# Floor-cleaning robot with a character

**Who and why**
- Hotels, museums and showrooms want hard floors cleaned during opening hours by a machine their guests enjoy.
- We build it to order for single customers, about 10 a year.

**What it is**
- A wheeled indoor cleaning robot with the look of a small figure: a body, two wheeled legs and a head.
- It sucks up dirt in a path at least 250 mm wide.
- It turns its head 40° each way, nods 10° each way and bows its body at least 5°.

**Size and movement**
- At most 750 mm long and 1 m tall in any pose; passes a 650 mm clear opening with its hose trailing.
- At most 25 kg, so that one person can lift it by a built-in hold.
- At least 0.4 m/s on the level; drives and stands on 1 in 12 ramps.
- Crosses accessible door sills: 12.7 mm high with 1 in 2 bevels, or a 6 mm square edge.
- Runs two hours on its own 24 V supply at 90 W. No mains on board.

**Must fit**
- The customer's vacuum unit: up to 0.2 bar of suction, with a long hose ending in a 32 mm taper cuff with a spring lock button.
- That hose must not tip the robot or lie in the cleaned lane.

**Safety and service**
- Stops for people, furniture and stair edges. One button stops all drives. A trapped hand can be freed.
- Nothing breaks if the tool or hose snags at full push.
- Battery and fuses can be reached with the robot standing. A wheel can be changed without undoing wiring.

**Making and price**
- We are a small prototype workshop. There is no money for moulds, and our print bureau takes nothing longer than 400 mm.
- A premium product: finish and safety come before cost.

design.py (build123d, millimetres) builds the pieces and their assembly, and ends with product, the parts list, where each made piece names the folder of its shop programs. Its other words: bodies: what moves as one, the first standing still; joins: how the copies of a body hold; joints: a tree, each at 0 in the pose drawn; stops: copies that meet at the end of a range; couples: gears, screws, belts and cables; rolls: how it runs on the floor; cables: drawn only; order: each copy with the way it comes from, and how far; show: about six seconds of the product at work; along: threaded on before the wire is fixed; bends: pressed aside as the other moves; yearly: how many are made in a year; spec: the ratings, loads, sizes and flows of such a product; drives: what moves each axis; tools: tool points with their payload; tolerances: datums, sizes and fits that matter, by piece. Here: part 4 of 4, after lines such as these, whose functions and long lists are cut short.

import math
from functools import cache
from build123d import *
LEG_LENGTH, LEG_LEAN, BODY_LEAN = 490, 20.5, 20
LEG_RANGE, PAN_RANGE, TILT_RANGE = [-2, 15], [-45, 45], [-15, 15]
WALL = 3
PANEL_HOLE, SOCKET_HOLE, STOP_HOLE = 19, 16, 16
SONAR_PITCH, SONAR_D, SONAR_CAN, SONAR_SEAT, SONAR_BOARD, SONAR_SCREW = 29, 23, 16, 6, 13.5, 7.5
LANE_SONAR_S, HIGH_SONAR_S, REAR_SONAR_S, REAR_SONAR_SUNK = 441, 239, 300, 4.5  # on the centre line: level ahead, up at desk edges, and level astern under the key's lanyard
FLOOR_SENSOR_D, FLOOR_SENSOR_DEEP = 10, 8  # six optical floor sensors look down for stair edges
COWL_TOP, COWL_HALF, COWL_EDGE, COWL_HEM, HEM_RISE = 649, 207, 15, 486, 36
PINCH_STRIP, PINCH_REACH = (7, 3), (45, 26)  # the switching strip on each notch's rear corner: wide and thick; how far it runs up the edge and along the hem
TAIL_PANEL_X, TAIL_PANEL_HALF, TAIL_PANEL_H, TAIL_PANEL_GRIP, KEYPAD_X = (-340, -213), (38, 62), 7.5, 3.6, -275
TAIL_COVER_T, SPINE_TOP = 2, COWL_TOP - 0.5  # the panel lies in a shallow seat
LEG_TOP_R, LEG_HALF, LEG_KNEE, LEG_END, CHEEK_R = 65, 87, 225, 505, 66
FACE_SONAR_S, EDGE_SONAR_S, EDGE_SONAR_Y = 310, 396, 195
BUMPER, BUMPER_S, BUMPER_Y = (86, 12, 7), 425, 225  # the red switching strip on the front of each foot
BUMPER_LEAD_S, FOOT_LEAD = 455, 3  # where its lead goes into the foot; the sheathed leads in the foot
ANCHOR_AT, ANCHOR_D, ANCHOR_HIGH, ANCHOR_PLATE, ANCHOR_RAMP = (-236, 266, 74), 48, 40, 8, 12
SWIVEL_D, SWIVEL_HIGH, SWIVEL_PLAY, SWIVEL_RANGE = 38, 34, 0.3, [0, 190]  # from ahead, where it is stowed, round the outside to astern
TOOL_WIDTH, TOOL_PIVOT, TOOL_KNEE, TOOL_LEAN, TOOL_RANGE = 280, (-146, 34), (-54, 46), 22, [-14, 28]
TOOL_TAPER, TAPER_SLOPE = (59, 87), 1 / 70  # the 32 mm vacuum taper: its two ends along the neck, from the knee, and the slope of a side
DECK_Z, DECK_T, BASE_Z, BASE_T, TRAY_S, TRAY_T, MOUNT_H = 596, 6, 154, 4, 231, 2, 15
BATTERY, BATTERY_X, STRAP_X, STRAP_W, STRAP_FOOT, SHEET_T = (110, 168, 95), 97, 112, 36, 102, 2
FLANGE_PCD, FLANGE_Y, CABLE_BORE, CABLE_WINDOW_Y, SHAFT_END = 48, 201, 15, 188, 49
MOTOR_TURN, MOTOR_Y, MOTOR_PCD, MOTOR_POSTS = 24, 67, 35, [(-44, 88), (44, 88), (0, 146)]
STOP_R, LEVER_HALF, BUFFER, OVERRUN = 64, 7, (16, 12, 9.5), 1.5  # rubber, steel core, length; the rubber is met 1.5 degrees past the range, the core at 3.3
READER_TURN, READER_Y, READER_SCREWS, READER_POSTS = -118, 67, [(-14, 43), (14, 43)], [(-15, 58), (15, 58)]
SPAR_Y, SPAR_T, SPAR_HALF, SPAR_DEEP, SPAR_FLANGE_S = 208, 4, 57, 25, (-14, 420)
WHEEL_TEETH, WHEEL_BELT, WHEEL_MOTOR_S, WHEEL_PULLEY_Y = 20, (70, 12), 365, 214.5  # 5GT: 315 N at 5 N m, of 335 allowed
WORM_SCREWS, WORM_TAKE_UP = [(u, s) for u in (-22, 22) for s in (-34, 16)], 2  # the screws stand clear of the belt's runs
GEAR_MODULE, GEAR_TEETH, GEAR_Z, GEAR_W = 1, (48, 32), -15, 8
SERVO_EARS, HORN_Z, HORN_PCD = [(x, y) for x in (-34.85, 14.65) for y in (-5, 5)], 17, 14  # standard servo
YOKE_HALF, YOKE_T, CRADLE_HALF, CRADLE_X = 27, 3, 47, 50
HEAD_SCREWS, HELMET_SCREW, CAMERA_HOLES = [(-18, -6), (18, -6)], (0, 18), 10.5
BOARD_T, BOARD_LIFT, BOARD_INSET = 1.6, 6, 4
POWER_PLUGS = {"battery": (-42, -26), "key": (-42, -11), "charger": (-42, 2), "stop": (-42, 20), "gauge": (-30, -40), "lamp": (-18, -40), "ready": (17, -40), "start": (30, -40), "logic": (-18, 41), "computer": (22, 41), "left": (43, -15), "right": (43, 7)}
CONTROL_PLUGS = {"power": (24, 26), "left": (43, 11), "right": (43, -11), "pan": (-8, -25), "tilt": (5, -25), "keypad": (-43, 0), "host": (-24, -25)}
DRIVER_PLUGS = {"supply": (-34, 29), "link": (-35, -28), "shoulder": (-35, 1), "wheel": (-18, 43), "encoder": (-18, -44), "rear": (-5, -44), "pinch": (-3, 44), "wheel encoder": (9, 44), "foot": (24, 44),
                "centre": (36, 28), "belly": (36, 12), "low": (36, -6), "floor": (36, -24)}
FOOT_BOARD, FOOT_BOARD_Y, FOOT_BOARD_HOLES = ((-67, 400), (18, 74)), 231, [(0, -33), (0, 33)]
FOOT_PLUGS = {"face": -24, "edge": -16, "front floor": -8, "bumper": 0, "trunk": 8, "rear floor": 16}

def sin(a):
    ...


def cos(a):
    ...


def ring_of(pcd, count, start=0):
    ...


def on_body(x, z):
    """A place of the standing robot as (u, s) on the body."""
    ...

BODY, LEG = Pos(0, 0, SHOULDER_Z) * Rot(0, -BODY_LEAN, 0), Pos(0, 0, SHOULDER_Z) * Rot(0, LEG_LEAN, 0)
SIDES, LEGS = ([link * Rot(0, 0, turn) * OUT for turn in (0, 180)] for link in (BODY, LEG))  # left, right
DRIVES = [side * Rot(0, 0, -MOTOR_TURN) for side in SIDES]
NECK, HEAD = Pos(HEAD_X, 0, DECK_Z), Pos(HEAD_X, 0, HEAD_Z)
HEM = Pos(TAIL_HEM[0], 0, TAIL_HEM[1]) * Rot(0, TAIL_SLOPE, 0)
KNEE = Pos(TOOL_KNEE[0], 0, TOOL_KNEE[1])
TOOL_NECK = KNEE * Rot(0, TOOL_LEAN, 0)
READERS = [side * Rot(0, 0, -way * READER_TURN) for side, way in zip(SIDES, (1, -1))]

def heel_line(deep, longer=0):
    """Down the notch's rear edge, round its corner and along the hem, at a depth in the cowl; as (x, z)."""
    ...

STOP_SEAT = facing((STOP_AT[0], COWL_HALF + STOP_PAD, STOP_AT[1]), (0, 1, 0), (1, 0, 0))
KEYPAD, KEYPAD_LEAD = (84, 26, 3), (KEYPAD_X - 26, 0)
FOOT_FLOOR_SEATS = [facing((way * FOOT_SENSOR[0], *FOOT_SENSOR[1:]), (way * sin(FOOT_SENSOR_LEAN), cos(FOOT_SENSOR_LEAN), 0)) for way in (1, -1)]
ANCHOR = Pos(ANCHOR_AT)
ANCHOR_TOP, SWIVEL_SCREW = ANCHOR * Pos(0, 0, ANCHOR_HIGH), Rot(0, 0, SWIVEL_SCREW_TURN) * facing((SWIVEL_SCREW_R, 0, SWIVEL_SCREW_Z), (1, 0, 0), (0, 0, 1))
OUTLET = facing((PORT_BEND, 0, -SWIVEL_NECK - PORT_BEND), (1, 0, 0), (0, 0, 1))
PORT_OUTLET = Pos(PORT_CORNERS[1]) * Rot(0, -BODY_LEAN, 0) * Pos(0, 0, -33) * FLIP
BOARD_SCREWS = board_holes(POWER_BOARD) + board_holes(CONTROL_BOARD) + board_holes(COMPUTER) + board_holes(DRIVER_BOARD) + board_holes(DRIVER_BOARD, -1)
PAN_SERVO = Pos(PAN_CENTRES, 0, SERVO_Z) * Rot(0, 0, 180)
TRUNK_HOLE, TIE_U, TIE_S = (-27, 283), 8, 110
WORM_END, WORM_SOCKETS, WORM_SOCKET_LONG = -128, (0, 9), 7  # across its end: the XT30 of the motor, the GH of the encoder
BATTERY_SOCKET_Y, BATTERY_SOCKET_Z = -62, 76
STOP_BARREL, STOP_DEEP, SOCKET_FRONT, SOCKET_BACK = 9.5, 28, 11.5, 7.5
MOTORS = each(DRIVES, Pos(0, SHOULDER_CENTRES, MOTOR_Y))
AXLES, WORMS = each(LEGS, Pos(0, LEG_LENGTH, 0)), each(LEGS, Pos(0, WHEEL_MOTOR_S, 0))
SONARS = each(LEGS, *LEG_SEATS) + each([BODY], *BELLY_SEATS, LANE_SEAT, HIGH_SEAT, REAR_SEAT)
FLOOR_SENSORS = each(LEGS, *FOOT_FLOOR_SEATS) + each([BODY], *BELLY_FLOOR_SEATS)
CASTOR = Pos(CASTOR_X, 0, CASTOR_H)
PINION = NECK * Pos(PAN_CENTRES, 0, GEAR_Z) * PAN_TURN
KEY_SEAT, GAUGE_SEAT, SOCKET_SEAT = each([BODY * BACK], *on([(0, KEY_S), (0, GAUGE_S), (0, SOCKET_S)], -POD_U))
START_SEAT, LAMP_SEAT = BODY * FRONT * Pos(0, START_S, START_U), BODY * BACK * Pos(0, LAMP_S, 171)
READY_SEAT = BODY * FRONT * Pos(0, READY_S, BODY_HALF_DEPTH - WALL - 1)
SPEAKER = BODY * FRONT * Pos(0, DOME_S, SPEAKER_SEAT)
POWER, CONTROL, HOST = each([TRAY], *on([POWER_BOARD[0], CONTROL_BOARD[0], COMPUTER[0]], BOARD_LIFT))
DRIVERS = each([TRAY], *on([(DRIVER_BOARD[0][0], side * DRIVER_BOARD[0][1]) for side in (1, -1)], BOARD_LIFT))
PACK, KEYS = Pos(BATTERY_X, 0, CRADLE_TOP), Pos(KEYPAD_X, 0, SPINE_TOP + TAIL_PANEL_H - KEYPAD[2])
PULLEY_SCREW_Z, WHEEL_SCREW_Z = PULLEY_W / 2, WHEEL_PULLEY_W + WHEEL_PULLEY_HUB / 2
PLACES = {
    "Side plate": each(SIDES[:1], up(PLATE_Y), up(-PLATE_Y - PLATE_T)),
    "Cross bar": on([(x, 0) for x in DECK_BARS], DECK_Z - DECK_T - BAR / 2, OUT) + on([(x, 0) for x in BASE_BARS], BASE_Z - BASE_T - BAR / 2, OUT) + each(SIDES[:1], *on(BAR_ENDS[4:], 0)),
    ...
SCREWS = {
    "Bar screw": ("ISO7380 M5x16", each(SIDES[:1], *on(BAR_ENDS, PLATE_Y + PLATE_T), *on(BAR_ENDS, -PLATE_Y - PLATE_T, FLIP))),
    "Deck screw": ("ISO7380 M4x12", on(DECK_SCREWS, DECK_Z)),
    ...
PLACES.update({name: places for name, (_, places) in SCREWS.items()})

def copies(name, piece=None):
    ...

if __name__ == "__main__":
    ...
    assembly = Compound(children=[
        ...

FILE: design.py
        *copies("Housing screw"),  # Housing screw
        *copies("Buffer screw"),  # Buffer screw
        *copies("Motor screw"),  # Motor screw
        *copies("Motor plate screw"),  # Motor plate screw
        *copies("Tension screw"),  # Tension screw
        *copies("Reader plate screw"),  # Reader plate screw
        *copies("Reader screw"),  # Reader screw
        *copies("Motor pulley screw"),  # Motor pulley screw
        *copies("Encoder screw"),  # Encoder screw
        *copies("Flange screw"),  # Flange screw
        *copies("Outer hub screw"),  # Outer hub screw
        *copies("Inner hub screw"),  # Inner hub screw
        *copies("Spar post screw"),  # Spar post screw
        *copies("Fork screw"),  # Fork screw
        *copies("Worm screw"),  # Worm screw
        *copies("Axle pulley screw"),  # Axle pulley screw
        *copies("Worm pulley screw"),  # Worm pulley screw
        *copies("Thigh screw"),  # Thigh screw
        *copies("Foot screw"),  # Foot screw
        *copies("Anchor screw"),  # Anchor screw
        *copies("Swivel screw"),  # Swivel screw
        *copies("Foot board screw"),  # Foot board screw
        *copies("Inner shell screw"),  # Inner shell screw
        *copies("Hub shell screw"),  # Hub shell screw
        *copies("Sonar screw"),  # Sonar screw
        *copies("Neck screw"),  # Neck screw
        *copies("Gear screw"),  # Gear screw
        *copies("Pinion screw"),  # Pinion screw
        *copies("Servo screw"),  # Servo screw
        *copies("Servo plate screw"),  # Servo plate screw
        *copies("Yoke screw"),  # Yoke screw
        *copies("Horn screw"),  # Horn screw
        *copies("Camera screw"),  # Camera screw
        *copies("Head screw"),  # Head screw
        *copies("Helmet screw"),  # Helmet screw
        *copies("Shell screw"),  # Shell screw
        *copies("Link screw"),  # Link screw
        *copies("Belly panel screw"),  # Belly panel screw
        *copies("Cowl screw"),  # Cowl screw
        *copies("Tail panel screw"),  # Tail panel screw
        *copies("Tail cover screw"),  # Tail cover screw
    ])


# ---------------------------------------------------------------- product

def named(*names):
    """All copies of these pieces; a name with its number stands for itself."""
    return [copy for name in names for copy in ([f"{name}-{k + 1}" for k in range(len(PLACES[name]))] if name in PLACES else [name])]


def of_side(k, *names):
    """The left (0) or right (1) half of the copies."""
    return [copy for name in names for copy in named(name)[k * len(PLACES[name]) // 2 :][: len(PLACES[name]) // 2]]


def some(name, *numbers):
    return [f"{name}-{k}" for k in numbers]


def point(frame, *at):
    return [round(v, 3) for v in (frame * Pos(at)).position]


def way(frame, *along):
    return [round(v, 5) for v in ((frame * Pos(along)).position - frame.position).normalized()]


PITCH = {3: 0.5, 4: 0.7, 5: 0.8}


def tapped(d, points, z0, z1, male=False, pitch=None):
    return [{"male": male, "d": d, "pitch": pitch or PITCH[d], "from": [x, y, z0], "to": [x, y, z1]} for x, y in points]


def radial(r0, r1, z, d=4):
    return [{"male": False, "d": d, "pitch": PITCH[d], "from": [0, r1, z], "to": [0, r0, z]}]


def bought(name, material, finish, grams, **more):
    return {"bought": name, "material": material, "finish": finish, "grams": grams, **more}


MIDDLE, SIDE_NAMES = [(0, 0)], ("left", "right")
MADE = {
    ("PA12", "white paint"): ["Chest front", "Chest rear", "Belly front", "Belly rear", "Cowl front left", "Cowl front right", "Cowl rear left", "Cowl rear right", "Tail panel",
                              "Outer thigh shell", "Outer foot shell", "Inner thigh shell", "Inner foot shell", "Head shell", "Helmet"],
    ("PA12", "#b9babb paint"): ["Belly panel", "Seam strip left", "Seam strip right"],
    ("PA12", "#f4501e paint"): ["Disc"],
    ("PA12", "black paint"): ["Sonar bezel"],
    ("PA12", "light grey plastic"): ["Hose port", "Floor port", "Hose anchor", "Hose swivel"],
    ("resin", "#101214 plastic"): ["Visor"],
    ("ABS", "white plastic"): ["Tail cover"],
    ("PVC", "grey plastic"): ["Wand"],
    ("felt", "grey felt"): ["Felt ring"],
    ("foam", "black foam"): ["Battery pad"],
    ("brass C360", "brass"): ["Pan pinion"],
    ("aluminium 7075-T6", "aluminium"): ["Neck gear"],
    ("aluminium 6061-T6", "aluminium"): ["Side plate", "Cross bar", "Deck", "Base plate", "Castor post", "Shoulder housing", "Outer spacer", "Inner spacer", "Collar", "Motor plate", "Bearing plate",
                                         "Drive post", "Reader plate", "Fork plate", "Fork post", "Wheel housing", "Neck housing", "Neck shaft", "Servo plate", "Seam link", "Tail grip"],
    ("aluminium 6063-T6", "aluminium"): ["Tail spar"],
    ("aluminium 5052-H32", "aluminium"): ["Battery cradle", "Battery strap", "Board tray", "Leg spar", "Yoke", "Head frame"],
    ("steel C45", "blackened steel"): ["Shoulder shaft", "Axle"],
    ("mild steel S235", "zinc steel"): ["Stop lever"],
    ("FR4", "green"): ["Power board", "Control board", "Driver board", "Foot board"],
}
PLANETARY = "planetary gear motor 42 mm, 24 V 20 W, 156:1, 11 rpm, 12 N m at 1.2 A (18 peak at 1.8 A), shaft 12 x 48, with spring brake and encoder"
WORM = "worm gear motor 24 V 40 W, 50:1 self-locking, 64 rpm, 2 N m at 1.6 A (5 peak at 3.5 A), with encoder and sockets"
SERVO, SWIVEL = "hobby servo standard 65 g, digital, 270 deg, 3.2 N m, with round metal horn", "swivel castor, top plate 60 x 60, 56 x 20 polyurethane, 40 kg"
WHEEL, ENCODER = "drive wheel 150 x 32, rubber on aluminium, bore 15 with keyway", "hollow-shaft absolute magnetic encoder 5 V, bore 20"
SUCTION_HOSE, KEY_SWITCH = "corrugated suction hose, bore 31, outside 35, with a screw-on rubber cuff for each end", "key switch 19 mm 24 V 3 A, with key and lanyard"
STOP_BUTTON = "emergency stop button 16 mm, 30 mm head, twist release, 2 NC, 24 V 3 A"
STOP_ROLL, FLOOR_TOOL = "rubber-sleeved steel stop 16 x 9.5, core 12, tapped M5", "hard-floor vacuum tool 280 wide, double-jointed, with bristle strip, push-on neck of 32 mm bore"
SMALL_PULLEY = bought("timing pulley 5GT, 20 teeth, 12 mm belt, bore 10, keyway", "aluminium 6061", "aluminium", 31, threads=radial(6.4, 11, WHEEL_SCREW_Z, 3))
BOUGHT = {
    "Shoulder motor": bought(PLANETARY, "steel", "dark grey paint", 1060, threads=tapped(4, ring_of(MOTOR_PCD, 4, 45), 0, -10)),
    "Shoulder motor shaft": bought(PLANETARY, "steel", "steel", 47),
    "Wheel motor": bought(WORM, "zinc alloy", "zinc alloy", 620, threads=tapped(4, WORM_SCREWS, 0, -8)),
    "Wheel motor shaft": bought(WORM, "steel", "steel", 28),
    "Servo": bought(SERVO, "pa6", "black plastic", 62), "Servo horn": bought(SERVO, "aluminium 6061", "aluminium", 4, threads=tapped(3, ring_of(HORN_PCD, 4), HORN_Z, HORN_Z - 3)),
    "Castor plate": bought(SWIVEL, "zinc steel", "zinc steel", 86), "Castor fork": bought(SWIVEL, "zinc steel", "zinc steel", 93), "Castor wheel": bought(SWIVEL, "polyurethane", "black rubber", 45),
    "Wheel rim": bought(WHEEL, "aluminium 6061", "dark grey paint", 195), "Tyre": bought(WHEEL, "rubber", "black rubber", 185),
    "Shoulder bearing inner": bought("sealed ball bearing 6905-2RS, 25 x 42 x 9", "steel", "steel", 15), "Shoulder bearing outer": bought("sealed ball bearing 6905-2RS, 25 x 42 x 9", "steel", "steel", 27),
    **{f"{joint} bearing {ring}": {"bought": size} for joint, size in (("Wheel", "BEARING 6001"), ("Neck", "BEARING 6804"), ("Outboard", "BEARING 6901")) for ring in ("inner", "outer")},
    "Shoulder circlip": bought("bore circlip DIN 472 42 x 1.75, groove 44.5 x 1.85", "spring steel", "blackened steel", 5.4),
    "Neck circlip": bought("bore circlip DIN 472 32 x 1.2, groove 33.7 x 1.3", "spring steel", "blackened steel", 2.2),
    "Shoulder key": bought("low parallel key 8 x 5 x 25, square ends", "steel C45", "steel", 8),
    "Motor key": bought("parallel key 4 x 4 x 16, square ends", "steel C45", "steel", 2),
    "Wheel key": bought("parallel key 5 x 5 x 16, square ends", "steel C45", "steel", 3),
    **{f"{shaft} pulley key": bought("parallel key 3 x 3 x 14, square ends", "steel C45", "steel", 1) for shaft in ("Axle", "Worm")},
    "Lock nut": bought("shaft lock nut KM5, M25 x 1.5, self-locking", "steel", "steel", 28, threads=tapped(25, MIDDLE, 0, 7, pitch=1.5)),
    "Shoulder pulley": bought("timing pulley 5GT, 60 teeth, 25 mm belt, bore 25, keyway", "aluminium 6061", "aluminium", 340),
    "Motor pulley": bought("timing pulley 5GT, 30 teeth, 25 mm belt, bore 12, keyway", "aluminium 6061", "aluminium", 120, threads=radial(7.8, 21, PULLEY_SCREW_Z)),
    "Axle pulley": SMALL_PULLEY, "Worm pulley": SMALL_PULLEY,
    "Shoulder belt": bought("timing belt 5GT, 25 wide, endless, 450 long, 90 teeth", "rubber", "black rubber", 38, flexible=True),
    "Wheel belt": bought("timing belt 5GT, 12 wide, endless, 350 long, 70 teeth", "rubber", "black rubber", 15, flexible=True),
    "Encoder ring": bought("magnetic ring for a " + ENCODER, "aluminium 6061", "dark grey paint", 45, threads=radial(10, 15, 5)),
    "Encoder reader": bought("read head of a " + ENCODER, "pa6", "black plastic", 12),
    "Motor sleeve": bought("aluminium round spacer M5 x 36, bore 5.3, outside 10", "aluminium 6061", "aluminium", 5.5), "Motor plate washer": {"bought": "ISO7089 M5", "finish": "zinc steel"},
    "Reader sleeve": bought("aluminium round spacer M4 x 45, bore 4.3, outside 8", "aluminium 6061", "aluminium", 4.3),
    "Servo sleeve": bought("aluminium round spacer M3 x 26, bore 3.2, outside 6", "aluminium 6061", "aluminium", 1.4),
    "Stop buffer": bought(STOP_ROLL, "rubber", "black rubber", 1), "Stop core": bought(STOP_ROLL, "steel", "zinc steel", 7, threads=tapped(5, MIDDLE, 0, BUFFER[2])),
    "Bumper": bought("self-adhesive switching bumper strip 86 x 12 x 7, 5 V, normally open, with 8k2 end resistor and lead", "rubber", "#c8201e plastic", 7),
    "Pinch strip": bought("self-adhesive miniature safety edge 7 x 3 x 65, 5 V, normally open, trips at 15 N, with 8k2 end resistor and lead", "rubber", "black rubber", 2),
    "Rubber mount": bought("rubber mount 15 x 15, M4 stud and M4 socket", "rubber", "black rubber", 6, threads=tapped(4, MIDDLE, 0, -10, True) + tapped(4, MIDDLE, MOUNT_H, MOUNT_H - 5)),
    "Standoff": {"bought": "STANDOFF M3x8"}, "Lamp": {"bought": "LED 5", "finish": "orange plastic"}, "Ready lamp": {"bought": "LED 5", "finish": "green plastic"},
    "Idle pin": bought("shoulder screw ISO 7379 6 x 25, M5", "steel", "blackened steel", 8, threads=tapped(5, MIDDLE, 0, -9.5, True)),
    "Cable bush": bought("ribbed rubber cable bush for a 15 hole", "rubber", "black rubber", 0.4), "Neck bush": bought("ribbed rubber cable bush for a 12 hole", "rubber", "black rubber", 0.3),
    "Cable tie": bought("cable tie 3.6 x 140, nylon, 180 N", "pa66", "natural white nylon", 0.71, flexible=True),
    "Idle bush": bought("slit clip bush, bore 6, for an 8 hole in 3 mm sheet", "acetal (POM)", "light grey plastic", 0.3), "Idle nut": {"bought": "ISO7040 M5", "finish": "zinc steel"},
    "Battery": bought("LiFePO4 battery 24 V 10 Ah, with protection board and thermistor", "abs", "dark blue plastic", 2500),
    "Computer": bought("single-board computer 5 V 6 W with radio, audio amplifier and heat sink", "FR4", "green", 60),
    "Camera": bought("USB camera module 5 V 1 W", "abs", "black plastic", 22, threads=tapped(3, ring_of(2 * CAMERA_HOLES, 2), 0, 8)),
    "Sonar": bought("ultrasonic range sensor 5 V 15 mA, one signal line", "FR4", "black plastic", 9),
    "Floor sensor": bought("infrared time-of-flight distance switch 5 V 20 mA, 10 mm barrel", "abs", "black plastic", 2),
    "Speaker": bought("loudspeaker 40 mm, 8 ohm 1 W", "zinc steel", "black", 11),
    "Keypad": bought("membrane keypad 5 V, 3 keys", "PET", "light grey plastic", 9), "Gauge": bought("battery gauge 24 V, snap-in panel meter", "abs", "blue plastic", 10),
    "Start button": bought("panel push button 19 mm 24 V 3 A", "stainless steel", "steel", 18, threads=tapped(PANEL_HOLE, MIDDLE, 0, -12, True, 1)),
    "Key switch": bought(KEY_SWITCH, "zinc alloy", "nickel", 32, threads=tapped(PANEL_HOLE, MIDDLE, 0, -12, True, 1)), "Key": bought(KEY_SWITCH, "brass", "nickel", 9),
    "Charge socket": bought("GX aviation connector, 16 mm panel socket, 3 pins, 125 V, 7 A", "zinc alloy", "nickel", 12, threads=tapped(SOCKET_HOLE, MIDDLE, 0, SOCKET_FRONT, True, 1)),
    "Stop button": bought(STOP_BUTTON, "pa6", "red plastic", 14, threads=tapped(STOP_HOLE, MIDDLE, 0, -STOP_BARREL, True, 1)), "Stop contacts": bought(STOP_BUTTON, "pa6", "grey plastic", 8),
    **{name: bought(f"hex lock nut M{d}x1", "brass", "nickel", grams, threads=tapped(d, MIDDLE, 0, -high, pitch=1))
       for name, d, high, grams in (("Switch nut", PANEL_HOLE, 3, 3), ("Socket nut", SOCKET_HOLE, 2, 1.4), ("Stop button nut", STOP_HOLE, 4, 3.5))},
    "Hose": bought(SUCTION_HOSE, "EVA", "grey plastic", 190, flexible=True), "Hose cuff": bought(SUCTION_HOSE, "rubber", "grey plastic", 19),
    "Duct": bought("suction hose 32 mm, smooth, with a steel wire helix, bends to R40, 0.45 m", "rubber", "grey plastic", 105, flexible=True),
    **{name: bought(FLOOR_TOOL, "pp", "dark grey plastic", grams) for name, grams in (("Tool neck", 40), ("Tool link", 35), ("Tool head", 135))},
    "Hose clip": bought("worm-drive hose clip 25 to 40", "stainless steel", "steel", 14), "Cuff clip": bought("worm-drive hose clip 32 to 50", "stainless steel", "steel", 16),
    "Swivel insert": {"bought": "INSERT M4x8", "finish": "brass"},
    **{name: {"bought": standard, "finish": "zinc steel"} for name, (standard, _) in SCREWS.items()},
}

LEG_PIECES = ["Shoulder shaft", "Shoulder bearing inner", "Inner spacer", "Collar", "Stop lever", "Shoulder key", "Shoulder pulley", "Lock nut", "Encoder ring", "Encoder screw", "Cable bush", "Cable tie", "Leg spar", "Fork plate", "Fork post",
              "Wheel housing", "Wheel bearing outer", "Wheel motor", "Wheel belt", "Outer thigh shell", "Outer foot shell", "Inner thigh shell", "Inner foot shell", "Flange screw", "Outer hub screw",
              "Inner hub screw", "Spar post screw", "Fork screw", "Worm screw", "Thigh screw", "Inner shell screw", "Hub shell screw", "Bumper", "Foot board", "Foot board screw"]
FOOT_FIXINGS = [named("Hose anchor", "Anchor screw", "Swivel insert", "Swivel screw", "Hose cuff-2", "Cuff clip"), named("Foot screw")]


def sonar_pieces(*numbers):
    return [copy for n in numbers for copy in (f"Sonar bezel-{n}", f"Sonar-{n}", *some("Sonar screw", 2 * n - 1, 2 * n))]


BODIES = {"torso": named("Side plate")}
JOINTS, COUPLES, AXES, JOINS = [], [], [], []


def hinge(name, parent, frame, axis, pieces, body=None, **more):
    BODIES[body or name] = pieces
    JOINTS.append({"name": name, "type": "hinge", "on": parent, "moves": body or name, "at": point(frame, 0, 0, 0), "axis": axis, **more})


def join(kind, ones, others):
    JOINS.extend([a, b, kind] for a, b in zip(named(*ones), named(*others), strict=True))


for k, side in enumerate(SIDE_NAMES):
    n, leg, wheel = k + 1, f"{side} leg", f"{side} wheel"
    hinge(f"{side} shoulder", "torso", LEGS[k], [0, -1, 0], of_side(k, *LEG_PIECES) + FOOT_FIXINGS[k] + some("Disc", n, n + 2) + some("Floor sensor", 2 * n - 1, 2 * n) + sonar_pieces(2 * n - 1, 2 * n), leg, range=LEG_RANGE)
    hinge(f"{side} shoulder motor", "torso", MOTORS[k], [0, -1, 0], of_side(k, "Shoulder motor shaft", "Motor key", "Motor pulley", "Motor pulley screw", "Outboard bearing inner"))
    hinge(wheel, leg, AXLES[k], [0, 1, 0], of_side(k, "Axle", "Wheel key", "Wheel rim", "Tyre", "Wheel bearing inner", "Axle pulley", "Axle pulley key", "Axle pulley screw"))
    hinge(f"{side} wheel motor", leg, WORMS[k], [0, 1, 0], of_side(k, "Wheel motor shaft", "Worm pulley", "Worm pulley key", "Worm pulley screw"))
    COUPLES += [{"follows": f"{side} shoulder motor", "drive": f"{side} shoulder", "between": of_side(k, "Motor pulley", "Shoulder pulley"), "belt": f"Shoulder belt-{n}"},
                {"follows": f"{side} wheel motor", "drive": wheel, "between": of_side(k, "Worm pulley", "Axle pulley"), "belt": f"Wheel belt-{n}"}]
    AXES += [{"joint": f"{side} shoulder", "by": of_side(k, "Shoulder motor", "Shoulder motor shaft"), "rated": 20, "peak": 30, "speed": 15, "brake": True},
             {"joint": wheel, "by": of_side(k, "Wheel motor", "Wheel motor shaft"), "rated": 2, "peak": 5, "speed": 384}]
hinge("hose swivel", "left leg", ANCHOR, [0, 0, 1], named("Hose swivel"), range=SWIVEL_RANGE, holds_by="load")
hinge("castor swivel", "torso", CASTOR, [0, 0, 1], named("Castor fork"))
hinge("castor roll", "castor swivel", PLACES["Castor wheel"][0], [0, 1, 0], named("Castor wheel"))
# The floor carries the tool's head, whatever the stance; its link drops to the end of its range only when the robot is lifted.
hinge("floor link", "torso", KNEE, [0, -1, 0], named("Tool link"), range=TOOL_RANGE, holds_by="load")
hinge("floor head", "floor link", PLACES["Tool head"][0], [0, 1, 0], named("Tool head"), range=TOOL_RANGE, holds_by="load", after={"floor link": TOOL_RANGE[0]})
hinge("pan", "torso", NECK, [0, 0, 1], named("Neck shaft", "Neck gear", "Gear screw", "Neck bearing inner", "Neck bush", "Yoke", "Yoke screw", "Servo-2", "Idle pin", "Idle nut") + of_side(1, "Servo screw"), "neck", range=PAN_RANGE)
hinge("pan servo", "torso", PINION, [0, 0, 1], named("Servo horn-1", "Pan pinion", "Pinion screw"))
hinge("tilt", "neck", HEAD, [0, 1, 0], named("Servo horn-2", "Head frame", "Idle bush", "Camera", "Head shell", "Visor", "Helmet", "Horn screw", "Camera screw", "Head screw", "Helmet screw", "Disc-5", "Disc-6"), "head", range=TILT_RANGE)
COUPLES += [{"follows": "pan servo", "drive": "pan", "ratio": -GEAR_TEETH[0] / GEAR_TEETH[1], "between": named("Pan pinion", "Neck gear")}]
AXES += [{"joint": "pan", "by": ["Servo-1", "Servo horn-1"], "rated": 1.5, "peak": 3, "speed": 60}, {"joint": "tilt", "by": ["Servo-2", "Servo horn-2"], "rated": 1.5, "peak": 2, "speed": 60}]

# The shoulder and neck bearings slide on and in: the lock nut or the gear holds their inner rings, a shoulder and a circlip their outer ones.
# The wheel slides onto its key, and the fork's bearing, which slides on after it, keeps it there. Screws in metal take medium thread locker.
join("press", ["Wheel bearing outer", "Outboard bearing outer"], ["Wheel housing", "Bearing plate"])
join("press", some("Wheel bearing inner", 1, 3), ["Axle"])
join("press", ["Cable bush"], [f"{name}-{n}" for n in (1, 2) for name in ("Shoulder shaft", "Shoulder shaft", "Leg spar")])
join("press", ["Drive post"], some("Bearing plate", 1, 1, 2, 2))
join("press", ["Neck bush", "Hose cuff", "Swivel insert", "Tool neck"], ["Neck shaft", "Neck shaft", "Wand", "Hose anchor", "Hose anchor", "Floor port"])
join("press", ["Standoff"], len(BOARD_SCREWS) * ["Board tray"])  # self-clinching
join("tie", ["Cable tie"], ["Leg spar"])
join("snap", ["Shoulder circlip", "Neck circlip", "Gauge", "Idle bush", "Disc"], ["Shoulder housing", "Neck housing", "Chest rear", "Head frame", "Outer thigh shell", "Inner foot shell", "Head shell", "Head shell"])
join("glue", ["Chest front", "Chest rear", "Outer thigh shell", "Bumper", "Visor"], ["Belly front", "Belly rear", "Outer foot shell", "Outer foot shell", "Head shell"])
join("glue", ["Cowl front left", "Cowl rear left", "Cowl front left", "Cowl front right"], ["Cowl front right", "Cowl rear right", "Cowl rear left", "Cowl rear right"])
join("glue", 2 * ["Seam strip left", "Seam strip right"], ["Cowl rear left", "Cowl rear right", "Cowl front left", "Cowl front right"])
join("glue", ["Sonar bezel"], some("Outer foot shell", 1, 1, 2, 2) + 5 * ["Belly front"] + ["Belly panel", "Belly rear"])
join("glue", ["Pinch strip"], ["Cowl rear left", "Cowl rear right"])
join("glue", ["Floor sensor"], some("Outer foot shell", 1, 1, 2, 2) + 2 * ["Belly front"])
join("glue", ["Felt ring", "Battery pad", "Speaker", "Lamp", "Ready lamp", "Keypad", "Wand"], ["Shoulder housing", "Battery strap", "Belly panel", "Chest rear", "Belly front", "Tail panel", "Hose port"])
join("press", ["Duct", "Duct"], ["Floor port", "Hose port"])
join("clamp", ["Hose clip", "Cuff clip"], ["Duct", "Duct", "Hose cuff-2"])


def put(pieces, source=None, travel=40):
    return {"put": named(*pieces), **({"from": source, "travel": travel} if source else {})}


def screw_in(*pieces):
    """Screws, nuts and fittings come along their own axes; those that come the same way go in one step."""
    steps = {}
    for copy in named(*pieces):
        name, number = copy.rsplit("-", 1)
        steps.setdefault(tuple(way(PLACES[name][int(number) - 1], 0, 0, -1 if name.endswith(" nut") else 1)), []).append(copy)
    return [put(group, list(source), 10 if group[0].startswith("Disc") else 55) for source, group in steps.items()]


def group(name, steps, source=None, travel=40):
    return [{"group": name, "steps": steps}, put(["@" + name], source, travel)]


def finished(name, steps):
    """The sections of a shell are bonded, their joints filled and sanded, and the whole takes its top coat, before anything is fitted to it."""
    return group(f"{name}, bonded and painted", steps)


def moved(pieces, *path):
    return {"put": named(*pieces), "path": list(path)}


def laid(how, *pieces):
    return {"put": named(*pieces), "in_place": how}


def fit_sonar(n):
    inward = way(SONARS[n - 1], 0, 0, -1)
    return [put([f"Sonar bezel-{n}"], inward, 10), put([f"Sonar-{n}"], inward, 16), *screw_in(*sonar_pieces(n)[2:])]


def fit_floor_sensor(n):
    return put([f"Floor sensor-{n}"], way(FLOOR_SENSORS[n - 1], 0, 0, -1), 10)


UP, DOWN, AHEAD, ASTERN = [0, 0, 1], [0, 0, -1], way(BODY, 1, 0, 0), way(BODY, -1, 0, 0)
BODY_UP = way(BODY, 0, 0, 1)


def shoulder_steps(k):
    mine = lambda *names: of_side(k, *names)
    out, inward = way(SIDES[k], 0, 0, 1), way(SIDES[k], 0, 0, -1)
    rings, down = mine("Shoulder bearing inner", "Shoulder bearing outer"), way(DRIVES[k], 0, 1, 0)
    outboard = [put(mine("Bearing plate")), put(mine("Outboard bearing inner", "Outboard bearing outer"), out, 10), put(mine("Drive post"), inward, 10)]
    # The drive slides on with its belt slack. With the three bolts snug, the tension screw draws it tight, and the bolts then lock it; all four are reached with the belt on.
    drive = [put(mine("Motor plate")), put(mine("Shoulder motor", "Shoulder motor shaft"), inward), *screw_in(*mine("Motor screw")), put(mine("Motor key"), down, 10), put(mine("Motor pulley"), out, 45), *screw_in(*mine("Motor pulley screw")),
             moved(mine("Shoulder belt"), [30 * v for v in down], [45 * v for v in out]), put(mine("Motor sleeve"), out), *group(f"{SIDE_NAMES[k]} outboard bearing", outboard, out, 50)]
    return [put(mine("Side plate")), put(mine("Shoulder housing"), out, 20), *screw_in(*mine("Housing screw")), put(mine("Felt ring"), out, 20),
            put(rings[1::2], inward, 60), put(mine("Outer spacer"), inward, 50), put(mine("Inner spacer"), inward, 50), put(rings[::2], inward, 20), put(mine("Shoulder circlip"), inward, 15),
            put(mine("Shoulder shaft"), out, 130), put(mine("Collar"), inward, 75), put(mine("Shoulder key"), way(LEGS[k], 0, 1, 0), 10), put(mine("Stop lever"), inward, 65),
            *(put(mine("Stop buffer", "Stop core")[j::2], inward, 20) for j in (0, 1)), *screw_in(*mine("Buffer screw")), put(mine("Shoulder pulley"), inward, 65), put(mine("Lock nut"), inward, 35), put(mine("Encoder ring"), inward, 25),
            *screw_in(*mine("Encoder screw"), *mine("Cable bush")[:2]), *group(f"{SIDE_NAMES[k]} shoulder drive", drive, inward, 70), put(mine("Motor plate washer"), inward, 10), *screw_in(*mine("Motor plate screw", "Tension screw")),
            put(mine("Reader sleeve"), inward, 20), put(mine("Reader plate"), inward, 25), *screw_in(*mine("Reader plate screw")), put(mine("Encoder reader"), inward, 20), *screw_in(*mine("Reader screw"))]


def leg_steps(k):
    mine = lambda *names: of_side(k, *names)
    n, side, out, inward, down = k + 1, SIDE_NAMES[k], way(SIDES[k], 0, 0, 1), way(SIDES[k], 0, 0, -1), way(LEGS[k], 0, 1, 0)
    housings, rings, shell_screws = mine("Wheel housing"), mine("Wheel bearing inner", "Wheel bearing outer"), mine("Inner shell screw")
    # The belt is laid round both pulleys while they are loose, and the three slide on together; the motor's screws, beside the belt, are locked once it is tight.
    belt_drive = [put(mine("Axle pulley", "Worm pulley")), laid("wound", *mine("Wheel belt"))]
    leg = [put(mine("Leg spar")), *screw_in(mine("Cable bush")[2]), put(housings[:1], inward, 15), *screw_in(*mine("Outer hub screw")), put(rings[::2], inward, 15), put(mine("Axle"), inward, 45), put(mine("Wheel key"), down, 10),
           put(mine("Wheel motor", "Wheel motor shaft"), inward, 60), *screw_in(*mine("Worm screw")), put(mine("Fork post"), inward, 30), *screw_in(*mine("Spar post screw")),
           put(mine("Axle pulley key", "Worm pulley key"), down, 10), *group(f"{side} wheel belt", belt_drive, out, 25), *screw_in(*mine("Axle pulley screw", "Worm pulley screw")),
           put(mine("Inner thigh shell"), inward, 50), *screw_in(*shell_screws[:2])]
    # All the foot's sensors are plugged into its board on the bench. One lead joins that to the leg, and its loop lets the shell stand 150 off while it is plugged or pulled.
    cover = [*finished(f"{side} outer leg", [put(mine("Outer foot shell")), put(mine("Outer thigh shell"), way(LEGS[k], 0, -1, 0), 120)]), *fit_sonar(2 * n - 1), *fit_sonar(2 * n), fit_floor_sensor(2 * n - 1), fit_floor_sensor(2 * n),
             put(mine("Bumper"), way(PLACES["Bumper"][k], 0, 0, 1), 10), put(mine("Foot board"), inward, 20), *screw_in(*mine("Foot board screw"))]
    anchor = [put(["Hose anchor"]), put(["Swivel insert"], way(SWIVEL_SCREW, 0, 0, 1), 10)]
    foot = screw_in("Foot screw") if k else [*group("anchor", anchor, out, 20), *screw_in("Anchor screw"), put(["Hose swivel"], DOWN, 40), *screw_in("Swivel screw")]
    # Wheel, fork and inner foot go on last, from inside: a wheel is changed with the leg on the robot and no lead undone.
    fork = [put(mine("Fork plate")), put(housings[1:], out, 15), *screw_in(*mine("Inner hub screw")), put(rings[1::2], out, 15)]
    wheel = [put(mine("Wheel rim", "Tyre"), inward, 50), *group(f"{side} fork", fork, inward, 25), *screw_in(*mine("Fork screw")),
             put(mine("Inner foot shell"), inward, 60), moved(shell_screws[2:], [70 * v for v in inward], [-200, 0, 0]), *screw_in(*mine("Hub shell screw")), *screw_in(f"Disc-{n + 2}")]
    return [*group(f"{side} leg frame", leg, out, 70), *screw_in(*mine("Flange screw")), laid("tied", *mine("Cable tie")), *group(f"{side} outer shell", cover, out, 70), *screw_in(*mine("Thigh screw")), *foot, *screw_in(f"Disc-{n}"), *wheel]


BASE_STEPS = [put(["Castor plate", "Castor fork", "Castor wheel"]), put(["Castor post"], UP, 20), *screw_in("Castor screw"), put(["Base plate"], UP, 20), *screw_in("Castor post screw")]
# The tray is loaded, wired and tested on the bench, on its own two bars; four screws through the side plates hold the whole.
TRAY_STEPS = [put(some("Cross bar", 5, 6)), put(["Rubber mount"], BODY_UP, 15), *group("bare tray", [put(["Board tray"]), put(["Standoff"], way(BODY, 0, 0, -1), 12)], BODY_UP, 10), *screw_in("Tray screw"),
              put(["Power board", "Control board", "Computer", "Driver board"], BODY_UP, 15), *screw_in("Board screw")]
PAN_STEPS = [put(["Servo plate"]), put(["Servo-1", "Servo horn-1"], UP), *screw_in(*of_side(0, "Servo screw")), put(["Pan pinion"], UP, 15), *screw_in("Pinion screw")]
DECK_STEPS = [put(["Deck"]), put(["Neck housing"], UP, 15), *screw_in("Neck screw"), put(["Neck bearing inner-2", "Neck bearing outer-2"], DOWN, 25), put(["Neck bearing inner-1", "Neck bearing outer-1"], DOWN, 20),
              put(["Neck circlip"], DOWN, 12), put(["Neck shaft"], UP, 50), put(["Neck gear"], DOWN, 30), *screw_in("Gear screw", "Neck bush"), put(["Servo sleeve"], DOWN, 15), *group("pan drive", PAN_STEPS, DOWN, 30),
              *screw_in("Servo plate screw"), put(["Yoke"], UP, 15), *screw_in("Yoke screw"), put(["Servo-2", "Servo horn-2"], [0, 1, 0]), *screw_in(*of_side(1, "Servo screw")),
              put(["Tail spar"], UP, 15), *screw_in("Tail spar screw")]
REAR_STEPS = [*finished("back", [put(["Belly rear"]), put(["Chest rear"], BODY_UP, 20)]), *fit_sonar(11), put(["Gauge"], ASTERN), put(["Charge socket"], AHEAD, 15), *screw_in("Socket nut"), put(["Key switch", "Key"], ASTERN), *screw_in("Switch nut-2"), put(["Lamp"], AHEAD, 15),
              put(["Seam link-1"], [0, -1, 0], 10), put(["Seam link-2"], [0, 1, 0], 10), *screw_in("Link screw-1", "Link screw-4")]
FRONT_STEPS = [*finished("front", [put(["Belly front"]), put(["Chest front"], BODY_UP, 20)]), *screw_in("Start button", "Switch nut-1"), put(["Ready lamp"], ASTERN, 15),
               *[step for n in range(5, 10) for step in fit_sonar(n)], fit_floor_sensor(5), fit_floor_sensor(6)]
QUARTER_STEPS = [put(["Cowl rear left"]), put(["Cowl rear right"], [0, -1, 0], 20), *group("bib", [put(["Cowl front left"]), put(["Cowl front right"], [0, -1, 0], 20)], AHEAD)]
COWL_STEPS = [*finished("cowl", QUARTER_STEPS), put(["Seam strip left"], way(BODY, 0, 1, 1), 15), put(["Seam strip right"], way(BODY, 0, -1, 1), 15), put(["Pinch strip"], [sin(BODY_LEAN), 0, -cos(BODY_LEAN)], 10),
              *screw_in("Stop button", "Stop button nut"), put(["Stop contacts"], [0, -1, 0], 10)]
HEAD_STEPS = [put(["Head frame"]), put(["Camera"], [1, 0, 0], 15), *screw_in("Camera screw")]
FRONT_SCREWS = [copy for copy, place in zip(named("Shell screw"), PLACES["Shell screw"]) if on_body(place.position.X, place.position.Z)[0] > 0]
REAR_SCREWS = [copy for copy in named("Shell screw") if copy not in FRONT_SCREWS]
ORDER = [
    *group("right side", shoulder_steps(1)), put(some("Cross bar", 1, 2, 3, 4), [0, 1, 0], 20), *screw_in(*of_side(1, "Bar screw")[:4]),
    *group("base", BASE_STEPS, UP, 10), put(["Battery cradle"], [1, 0, 1], 10), *screw_in("Base screw"), put(["Floor port"], DOWN, 20), *screw_in("Floor port screw"),
    *group("left side", shoulder_steps(0), [0, 1, 0], 240), *screw_in(*of_side(0, "Bar screw")[:4]),
    moved(["Battery"], [0, 0, 14], [-260, 0, 0]), {"group": "strap", "steps": [put(["Battery strap"]), put(["Battery pad"], DOWN, 110)]}, moved(["@strap"], [0, 0, 3], [-230, 0, 0]), *screw_in("Strap screw"),
    *group("tray", TRAY_STEPS, AHEAD, 220), *screw_in(*(copy for k in (0, 1) for copy in of_side(k, "Bar screw")[4:])),
    *group("deck", DECK_STEPS, UP, 70), *screw_in("Deck screw"), put(["Hose port"], BODY_UP, 60), *screw_in("Port screw"),
    # The duct is pushed through both clips onto its spigots, and they are tightened while the frame still stands open.
    put(["Hose clip-1"], way(TOOL_NECK, 0, 0, 1), 20), put(["Hose clip-2"], way(PORT_OUTLET, 0, 0, 1), 25), laid("threaded", "Duct"),
    {"group": "cowl", "steps": COWL_STEPS}, moved(["@cowl"], [80 * v for v in BODY_UP], [0, 0, 190]), *screw_in("Cowl screw"), put(["Tail panel"], UP, 15), *screw_in("Tail panel screw"), put(["Keypad"], UP, 10),
    *leg_steps(0), *leg_steps(1),
    *group("head", [put(["Head shell"]), *group("head frame", HEAD_STEPS, UP, 110), *screw_in("Head screw", "Idle bush"), put(["Visor"], [1, 0, 0], 70)], UP, 120), *screw_in("Horn screw", "Idle pin"), put(["Idle nut"], [0, 1, 0], 8),
    put(["Helmet"], UP, 100), *screw_in("Helmet screw"), *screw_in("Disc-5", "Disc-6"),
    # The front shell, with the robot on a stand, drops from under the bib and draws forward.
    {"group": "front shell", "steps": FRONT_STEPS}, moved(["@front shell"], [-65 * v for v in BODY_UP], [38, 0, -5], [25, 0, -38], [200, 0, 0]), *screw_in(*FRONT_SCREWS),
    *group("belly cover", [put(["Belly panel"]), put(["Speaker"], ASTERN, 20), *fit_sonar(10)], AHEAD), *screw_in("Belly panel screw"),
    # With the floor tool, the tail grip and the tail cover off, the rear shell draws out level between the legs, on the loops of its leads, while the robot stands on the floor.
    # It opens the battery and its plug, the fuses, the boards, the shoulder belts and the duct's lower clip.
    {"group": "rear shell", "steps": REAR_STEPS}, moved(["@rear shell"], [25 * v for v in ASTERN], [-420, 0, 0]), *screw_in(*REAR_SCREWS, "Link screw-2", "Link screw-3"),
    put(["Tail cover"], way(HEM, 0, 0, -1), 10), *screw_in("Tail cover screw"), put(["Tail grip"], way(HEM, 0, 0, -1)), *screw_in("Tail grip screw"), put(["Tool neck", "Tool link", "Tool head"], way(TOOL_NECK, 0, 0, -1), 60),
    # The hose is screwed into both its cuffs, and the clip then locks the lower one behind the anchor's bead.
    put(["Wand"], BODY_UP), put(["Hose cuff-1"], BODY_UP, 25), put(["Hose cuff-2"], UP, 20), put(["Cuff clip"], UP, 35), laid("threaded", "Hose"),
]


LOOP_S, SONAR_LOOP_S = 345, REAR_SONAR_S + 95


def cable(d, *runs):
    """A cable along corners, each run (body, frame, corners); every corner is rounded to five diameters, or as far as its straights allow."""
    corners = [(body, (frame * Pos(at)).position) for body, frame, points in runs for at in points]
    lines = [b - a for (_, a), (_, b) in zip(corners, corners[1:])]
    wants = [0, *(5 * d * math.tan(math.radians(a.get_angle(b)) / 2) for a, b in zip(lines, lines[1:])), 0]
    shares = [min(1, 0.98 * line.length / max(a + b, 1e-6)) for line, a, b in zip(lines, wants, wants[1:])]
    through = []
    for k, (body, at) in enumerate(corners):
        reach = wants[k] * min(shares[max(k - 1, 0) : k + 1])
        ends = [(lines[j].normalized(), side) for j, side in ((k - 1, -1), (k, 1)) if 0 <= j < len(lines)]
        through += [[body, [round(v, 2) for v in at + along * side * reach], [round(v, 4) for v in along]] for along, side in ends[: 1 + (reach > 1)]]
    return {"d": d, "finish": "black rubber", "through": through}


def plug(board, at, lift, leaving=False, top=BOARD_T):
    """Straight down into a socket from a height over the board, or up out of it."""
    return "torso", board, [(*at, lift), (*at, top)][:: -1 if leaving else 1]


def inside(*corners):
    """Corners in the torso as (u, y, s)."""
    return "torso", BODY, [(u, y, -s) for u, y, s in corners]


def from_behind(seat, deep, straight=16):
    return "torso", seat, [(0, 0, -deep - straight), (0, 0, -deep)]


def to_sonar(n, straight):
    return from_behind(SONARS[n - 1] * Pos(20, 0, 0), SONAR_BOARD + 7, straight)


def to_rear_shell(d, socket, lift, y, seat, deep, straight):
    """From the power board down the back and up again: the loop lets the rear shell stand 250 off the frame, where a hand reaches the plugs."""
    s = on_body(seat.position.X, seat.position.Z)[1]
    loop = inside((-112, y, TRAY_S - BOARD_LIFT - lift), (-112, y, LOOP_S), (-141, y, LOOP_S), (-141, y, s))
    return cable(d, plug(POWER, socket, lift, True), loop, from_behind(seat, deep, straight))


def side_cables(k):
    leg, way_out, driver, sockets = f"{SIDE_NAMES[k]} leg", 1 - 2 * k, DRIVERS[k], DRIVER_PLUGS
    sensor_end, (board_u, board_s), (strip_x, strip_z) = -FLOOR_SENSOR_DEEP - 3, FOOT_BOARD[0], heel_line(PINCH_STRIP[1] / 2, -3)[0]
    service_loop = [(-66, 312, 224), (-73, 320, 183), (-73, 448, 183), (board_u, 448, 207)]  # beside the spar's flange
    from_pinch_strip = [(strip_x, COWL_HALF - PINCH_STRIP[0], strip_z), (strip_x, 186, strip_z), (-100, 168, 581), (-100, 130, 578)]

    def through_shoulder(d, name, u, s, y, lift, corners):
        """Through the hollow shaft, where it only twists, out of its window, and under the tie on the spar down the leg."""
        out, tied = CABLE_WINDOW_Y + (2 if d > 3 else -1.5), [(1.4 * u, TIE_S + along, SPAR_Y - d / 2 - 0.1) for along in (-34, 24)]
        return cable(d, plug(driver, sockets[name], lift, True), inside((way_out * u + 4, way_out * y, 150)), ("torso", LEGS[k], [(u, s, y), (u, s, 70)]),
                     (leg, LEGS[k], [(u, s, 160), (u, s, out - 3.3 * d), (u, s, out), (u, 36, out), *tied, *corners]))

    def to_wheel_motor(u):
        return [(u, s, SPAR_Y - 19) for s in (175, WHEEL_MOTOR_S + WORM_END - WORM_SOCKET_LONG)]

    def in_foot(*corners):
        return cable(FOOT_LEAD, (leg, LEGS[k], corners))

    def foot_plug(name, lift):
        return [(board_u, board_s + FOOT_PLUGS[name], FOOT_BOARD_Y - high) for high in (lift, BOARD_T)]

    def behind_floor_sensor(n):
        return [tuple((FOOT_FLOOR_SEATS[n] * Pos(0, 0, sensor_end - along)).position) for along in (0, 9)]

    def over_belt(s, u, lift):
        """Across the outer shell, between the face sonar and the worm's pulley."""
        return [(u, s, 230), (board_u + 4, s, 230), (board_u, s + 16, FOOT_BOARD_Y - lift)]

    return [
        cable(5, plug(POWER, POWER_PLUGS[SIDE_NAMES[k]], 28 + 14 * k, True), plug(driver, sockets["supply"], 28 + 14 * k)),
        cable(3, plug(CONTROL, CONTROL_PLUGS[SIDE_NAMES[k]], 24, True), plug(driver, sockets["link"], 24)),
        cable(5, ("torso", MOTORS[k], [(0, 26, -156), (0, 66 + 8 * k, -156)]), plug(driver, sockets["shoulder"], 56 - 6 * k)),
        cable(3, ("torso", READERS[k], [(0, 38, READER_Y - 10), (0, 38, 42)]), inside((-14, way_out * 43, 62), (way_out * 14, way_out * 44, 150)), plug(driver, sockets["encoder"], 36)),
        through_shoulder(5, "wheel", 0, -3, 26, 44, to_wheel_motor(WORM_SOCKETS[0])),
        through_shoulder(3, "wheel encoder", 3.2, 2.5, 36, 30, to_wheel_motor(WORM_SOCKETS[1])),
        through_shoulder(3, "foot", -3.2, 2.5, 31, 55, [(-4.5, 165, 204), (TRUNK_HOLE[0], 225, 192), (*TRUNK_HOLE, 190), (*TRUNK_HOLE, 226), *service_loop, *foot_plug("trunk", 24)]),
        in_foot((20, FACE_SONAR_S + 6, 221), (20, FACE_SONAR_S + 24, 221), (-50, FACE_SONAR_S + 34, 221), (board_u, 358, 217), *foot_plug("face", 14)),
        in_foot((69, EDGE_SONAR_S - 24, EDGE_SONAR_Y), (69, 342, EDGE_SONAR_Y), *over_belt(342, 69, 18), *foot_plug("edge", 18)),
        in_foot(*behind_floor_sensor(0), (70, 470, 222), *over_belt(337, 70, 22), *foot_plug("front floor", 22)),
        in_foot(*behind_floor_sensor(1), (-70, 470, 222), (board_u, 440, 217), *foot_plug("rear floor", 14)),
        in_foot((way_out * LEG_HALF, BUMPER_LEAD_S, BUMPER_Y), (-70 if k else 75, BUMPER_LEAD_S, BUMPER_Y), *([(-44, 440, 220), (-44, 400, 217)] if k else over_belt(332, 75, 26)), *foot_plug("bumper", 14 if k else 26)),
        cable(PINCH_STRIP[1], ("torso", Location(), [(x, way_out * y, z) for x, y, z in from_pinch_strip]), inside(*((u, way_out * y, s) for u, y, s in ((-72, 126, -30), (-66, 126, 150), (-30, 126, 174), (-20, 100, 174)))),
              plug(driver, sockets["pinch"], 51 - 14 * k)),
        cable(3, plug(driver, sockets["belly"], 24, True), inside((122, way_out * 56, 201), (118, way_out * 60, 290)), to_sonar(5 + 2 * k, 18)),
        cable(3, plug(driver, sockets["low"], 29, True), inside((128, way_out * 48, 196), (112, way_out * 44, 410)), to_sonar(6 + 2 * k, 16)),
        cable(3, plug(driver, sockets["floor"], 20, True), inside((120, way_out * 38, 205), (108, way_out * 32, 420)), ("torso", FLOOR_SENSORS[4 + k], [(0, 0, sensor_end - 24), (0, 0, sensor_end)])),
    ]

# Rails:
#   24 V, 15 A fuse: battery with its own protection -> power board. The charging socket feeds it through a diode and a 3 A fuse, so its pins are dead.
#   24 V logic, 2 A fuse, behind the key switch: the lamp, the gauge, the 5 V step-down and each driver board's own 5 V, so that the bus and the sensors stay alive at a stop.
#   24 V motors, 14 A at the most, behind two 16 A relays in series; each side has a 7 A fuse, and each brake a 0.5 A one. Each relay's coil has its own contact in the stop
#   button, which so cuts all six drives and lets both brakes close. The start button precharges the rail and pulls the relays in, and they then hold themselves: after a stop,
#   the key or the charger's plug has dropped them, nothing moves until it is pressed again. The ready lamp shows that this rail is live. The control board reads the battery's volts, the charger and a welded contact.
#   5 V, 3 A (TPS5430): computer and control board. 7.4 V, 5 A (TPS54560B, behind the relays): both neck servos.
# Each driver board, fed by its "supply" cable and told by its "link" cable from the control board, serves one side:
#   shoulder motor (DRV8245, 1.6 A peak), its brake (IRLML2060, 0.2 A) and its encoder: "shoulder" cable; absolute encoder: "encoder" cable;
#   wheel motor (DRV8245, 3.6 A peak, which loses 0.7 W in it) and its encoder: "wheel" and "wheel encoder" cables through the shoulder. Both bridges report their current;
#   the foot's two sonars, two floor sensors and bumper: each plugs into the foot board, and the "foot" cable joins that through the shoulder;
#   the belly's two sonars and floor sensor: "belly", "low" and "floor" cables; the pinch strip on the cowl's notch: "pinch" cable;
#   the three sonars on the centre line: the lane's on the left "centre" socket, the high one on the right, the rear one on the right "rear" socket. Each sonar is fired by itself.
#   The three cables through each shoulder are plugged at both ends, and their plugs, 11.4 across at the most, pass the 13.2 bushes one by one.
# Guards, in gates on each driver board, whatever its program does:
#   The wheel can't drive ahead while the bumper is pressed or the belly's floor sensor sees no floor. It loses the floor at a stair's edge, and once the castor has lifted 20,
#   3.4 degrees: the robot can't push itself over backwards, which takes 19 degrees in its worst stance. It can always back away.
#   The shoulder can't swing back while the pinch strip is pressed: its drive is cut, and its brake closes against the robot's weight. The brake then opens only
#   with the forward drive's own pulses, so the shoulder can always swing forward, which frees what was caught.
# No housing serves two pin-outs, on any board, so a plug fits only where it does no harm.
# The control board serves the pan and tilt servos and the keypad; the computer serves the camera and the loudspeaker.
# There is no fan: the body's 15 W leave through its shells, and the suction comes from a separate vacuum unit, whose own long hose plugs into the swivel on the left foot.
CABLES = [
    *side_cables(0), *side_cables(1),
    cable(3, plug(DRIVERS[0], DRIVER_PLUGS["centre"], 34, True), inside((118, 74, 191), (102, 60, 300), (98, 20, 400)), to_sonar(9, 22)),
    cable(3, plug(DRIVERS[1], DRIVER_PLUGS["centre"], 26, True), inside((114, -24, 199), (112, -22, 290), (136, -22, 290)), to_sonar(10, 18)),
    cable(3, plug(DRIVERS[1], DRIVER_PLUGS["rear"], 30, True), inside((0, -60, 199), (-80, -44, 175), (-112, -22, 175), (-120, -22, SONAR_LOOP_S), (-150, -22, SONAR_LOOP_S)), ("torso", SONARS[10], [(20, y, -18) for y in (-30, -6)])),
    cable(6, ("torso", PACK, [(x, BATTERY_SOCKET_Y, BATTERY_SOCKET_Z) for x in (-BATTERY[0] / 2 - 7, -97)]), inside((-102, BATTERY_SOCKET_Y, 198), (-99, 4, 188)), plug(POWER, POWER_PLUGS["battery"], 38)),
    cable(4, plug(POWER, POWER_PLUGS["logic"], 30, True), plug(CONTROL, CONTROL_PLUGS["power"], 30)),
    cable(3, plug(POWER, POWER_PLUGS["computer"], 37, True), plug(HOST, (10, 23.5), 37, top=9)),
    cable(3, plug(CONTROL, CONTROL_PLUGS["host"], 34, True), plug(HOST, (33, -10), 34, top=16)),
    to_rear_shell(4, POWER_PLUGS["charger"], 72, -27, SOCKET_SEAT, WALL + SOCKET_BACK, 31.5),
    to_rear_shell(3, POWER_PLUGS["gauge"], 52, -34, GAUGE_SEAT, 14, 28),
    to_rear_shell(3, POWER_PLUGS["key"], 62, -40, KEY_SEAT, 26, 16),
    *[to_rear_shell(1.5, (POWER_PLUGS["lamp"][0] + x, POWER_PLUGS["lamp"][1]), 57, x - 47, LAMP_SEAT * Pos(x, 0, 0), 4, 26) for x in (-1.25, 1.25)],
    cable(4, plug(POWER, POWER_PLUGS["stop"], 44, True), inside((-98, 100, 140), (-96, 108, -30)), ("torso", Location(), [(-124, 122, 576)]), from_behind(STOP_SEAT, STOP_DEEP, 26)),
    cable(3, plug(CONTROL, CONTROL_PLUGS["keypad"], 44, True), inside((-100, -30, 140), (-100, -36, -70)),
          ("torso", Location(), [(-160, -36, 583), (-215, -36, 587), (-245, -34, 598), (-284, -30, 614), (*KEYPAD_LEAD, 616), (*KEYPAD_LEAD, KEYS.position.Z)])),
    cable(3, plug(POWER, POWER_PLUGS["start"], 20, True), inside((20, 0, 205), (128, 0, 205), (124, 0, 380)), from_behind(START_SEAT, 22, 26)),
    *[cable(1.5, plug(POWER, (POWER_PLUGS["ready"][0] + y, POWER_PLUGS["ready"][1]), 16 + y, True), inside((20, 5 + y, 209 - y), (130, 5 + y, 209 - y), (132, 7 + y, 350)), from_behind(READY_SEAT * Pos(-y, 0, 0), 4, 24)) for y in (-1.25, 1.25)],
    *[cable(1.5, plug(HOST, (36, 9 + y), 38, True, 16), inside((134, y - 16, 187)), from_behind(SPEAKER * Pos(-2 * y, 0, 0), 5.5, 30)) for y in (-1.25, 1.25)],
    cable(3, ("torso", NECK * PAN_SERVO, [(0, 0, -26.7), (0, 0, -50)]), inside((-14, -18, 150)), plug(CONTROL, CONTROL_PLUGS["pan"], 30)),
    cable(3, ("neck", HEAD, [(-2.2, 2, -30.3), (-2.2, 2, -60)]), ("torso", NECK, [(-2.2, 2, -30), (-2.2, 2, -52)]), inside((-15, -8, 60), (-15, -8, 150)), plug(CONTROL, CONTROL_PLUGS["tilt"], 30)),
    cable(3, ("head", HEAD, [(CRADLE_X, 0, 0), (30, 0, 0)]), ("neck", HEAD, [(32, -1.5, -35), (2.6, -1.5, -35), (2.6, -1.5, -66)]), ("torso", NECK, [(2.6, -1.5, -30), (2.6, -1.5, -50)]),
          inside((-10, -12, 60), (-10, -12, 150)), plug(HOST, (28, 9), 44, top=16)),
]

product = {
    "name": "Wheeled cleaning service robot",
    "yearly": 10,
    "pieces": {**{name: {"folder": name.lower().replace(" ", "_"), "material": material, "finish": finish} for (material, finish), names in MADE.items() for name in names}, **BOUGHT},
    "bodies": BODIES,
    "joins": JOINS,
    "joints": JOINTS,
    "couples": COUPLES,
    "drives": AXES,
    "rolls": {"along": [1, 0, 0], "wheels": [["left wheel", "Tyre-1"], ["right wheel", "Tyre-2"], ["castor roll", "Castor wheel-1"]]},
    "tools": [{"on": "Tail panel-1", "at": [KEYPAD_X, 0, SPINE_TOP + TAIL_PANEL_H], "payload_kg": 0.5}],
    "stops": [{"joint": "hose swivel", "at": end, "between": named("Hose swivel", "Swivel screw")} for end in SWIVEL_RANGE],
    "bends": [["Hose-1", copy] for copy in named("Hose cuff-2", "Cuff clip", "Hose anchor")],
    "tolerances": {"together": [["Motor plate", "Bearing plate"]]},
    "cables": CABLES,
    "order": ORDER,
    "show": [{"move": {"pan": -40, "tilt": 12}, "seconds": 1}, {"move": {"roll": 450, "pan": 40}, "seconds": 2}, {"move": {"roll": 150, "pan": 0, "tilt": -10}, "seconds": 1.5},
             {"move": {"left shoulder": 10, "right shoulder": 10, "tilt": 0}, "seconds": 1.5}, {"move": {"left shoulder": 0, "right shoulder": 0}, "seconds": 1.5}],
    "spec": {"grams": 20500,
             "volts": 24, "watts": 90, "run_hours": 2,
             "loads": [{"on": "Tail grip-1", "newtons": 230, "way": [0, 0, 1]}, *({"joint": f"{side} shoulder", "newton_metres": 30} for side in SIDE_NAMES),
                       {"on": "Hose anchor-1", "newtons": 133, "way": [-1, 0, 0], "at": list(ANCHOR_AT)}, {"on": "Floor port-1", "newtons": 133, "way": [-1, 0, 0], "at": point(TOOL_NECK, 0, 0, TOOL_TAPER[0])}],
             "flows": [{"of": "air", "bar": 0.2, "in": [TOOL_PIVOT[0] - 4, 0, 18], "out": point(ANCHOR * OUTLET, 0, 0, 8), "bore": 18}]},
}
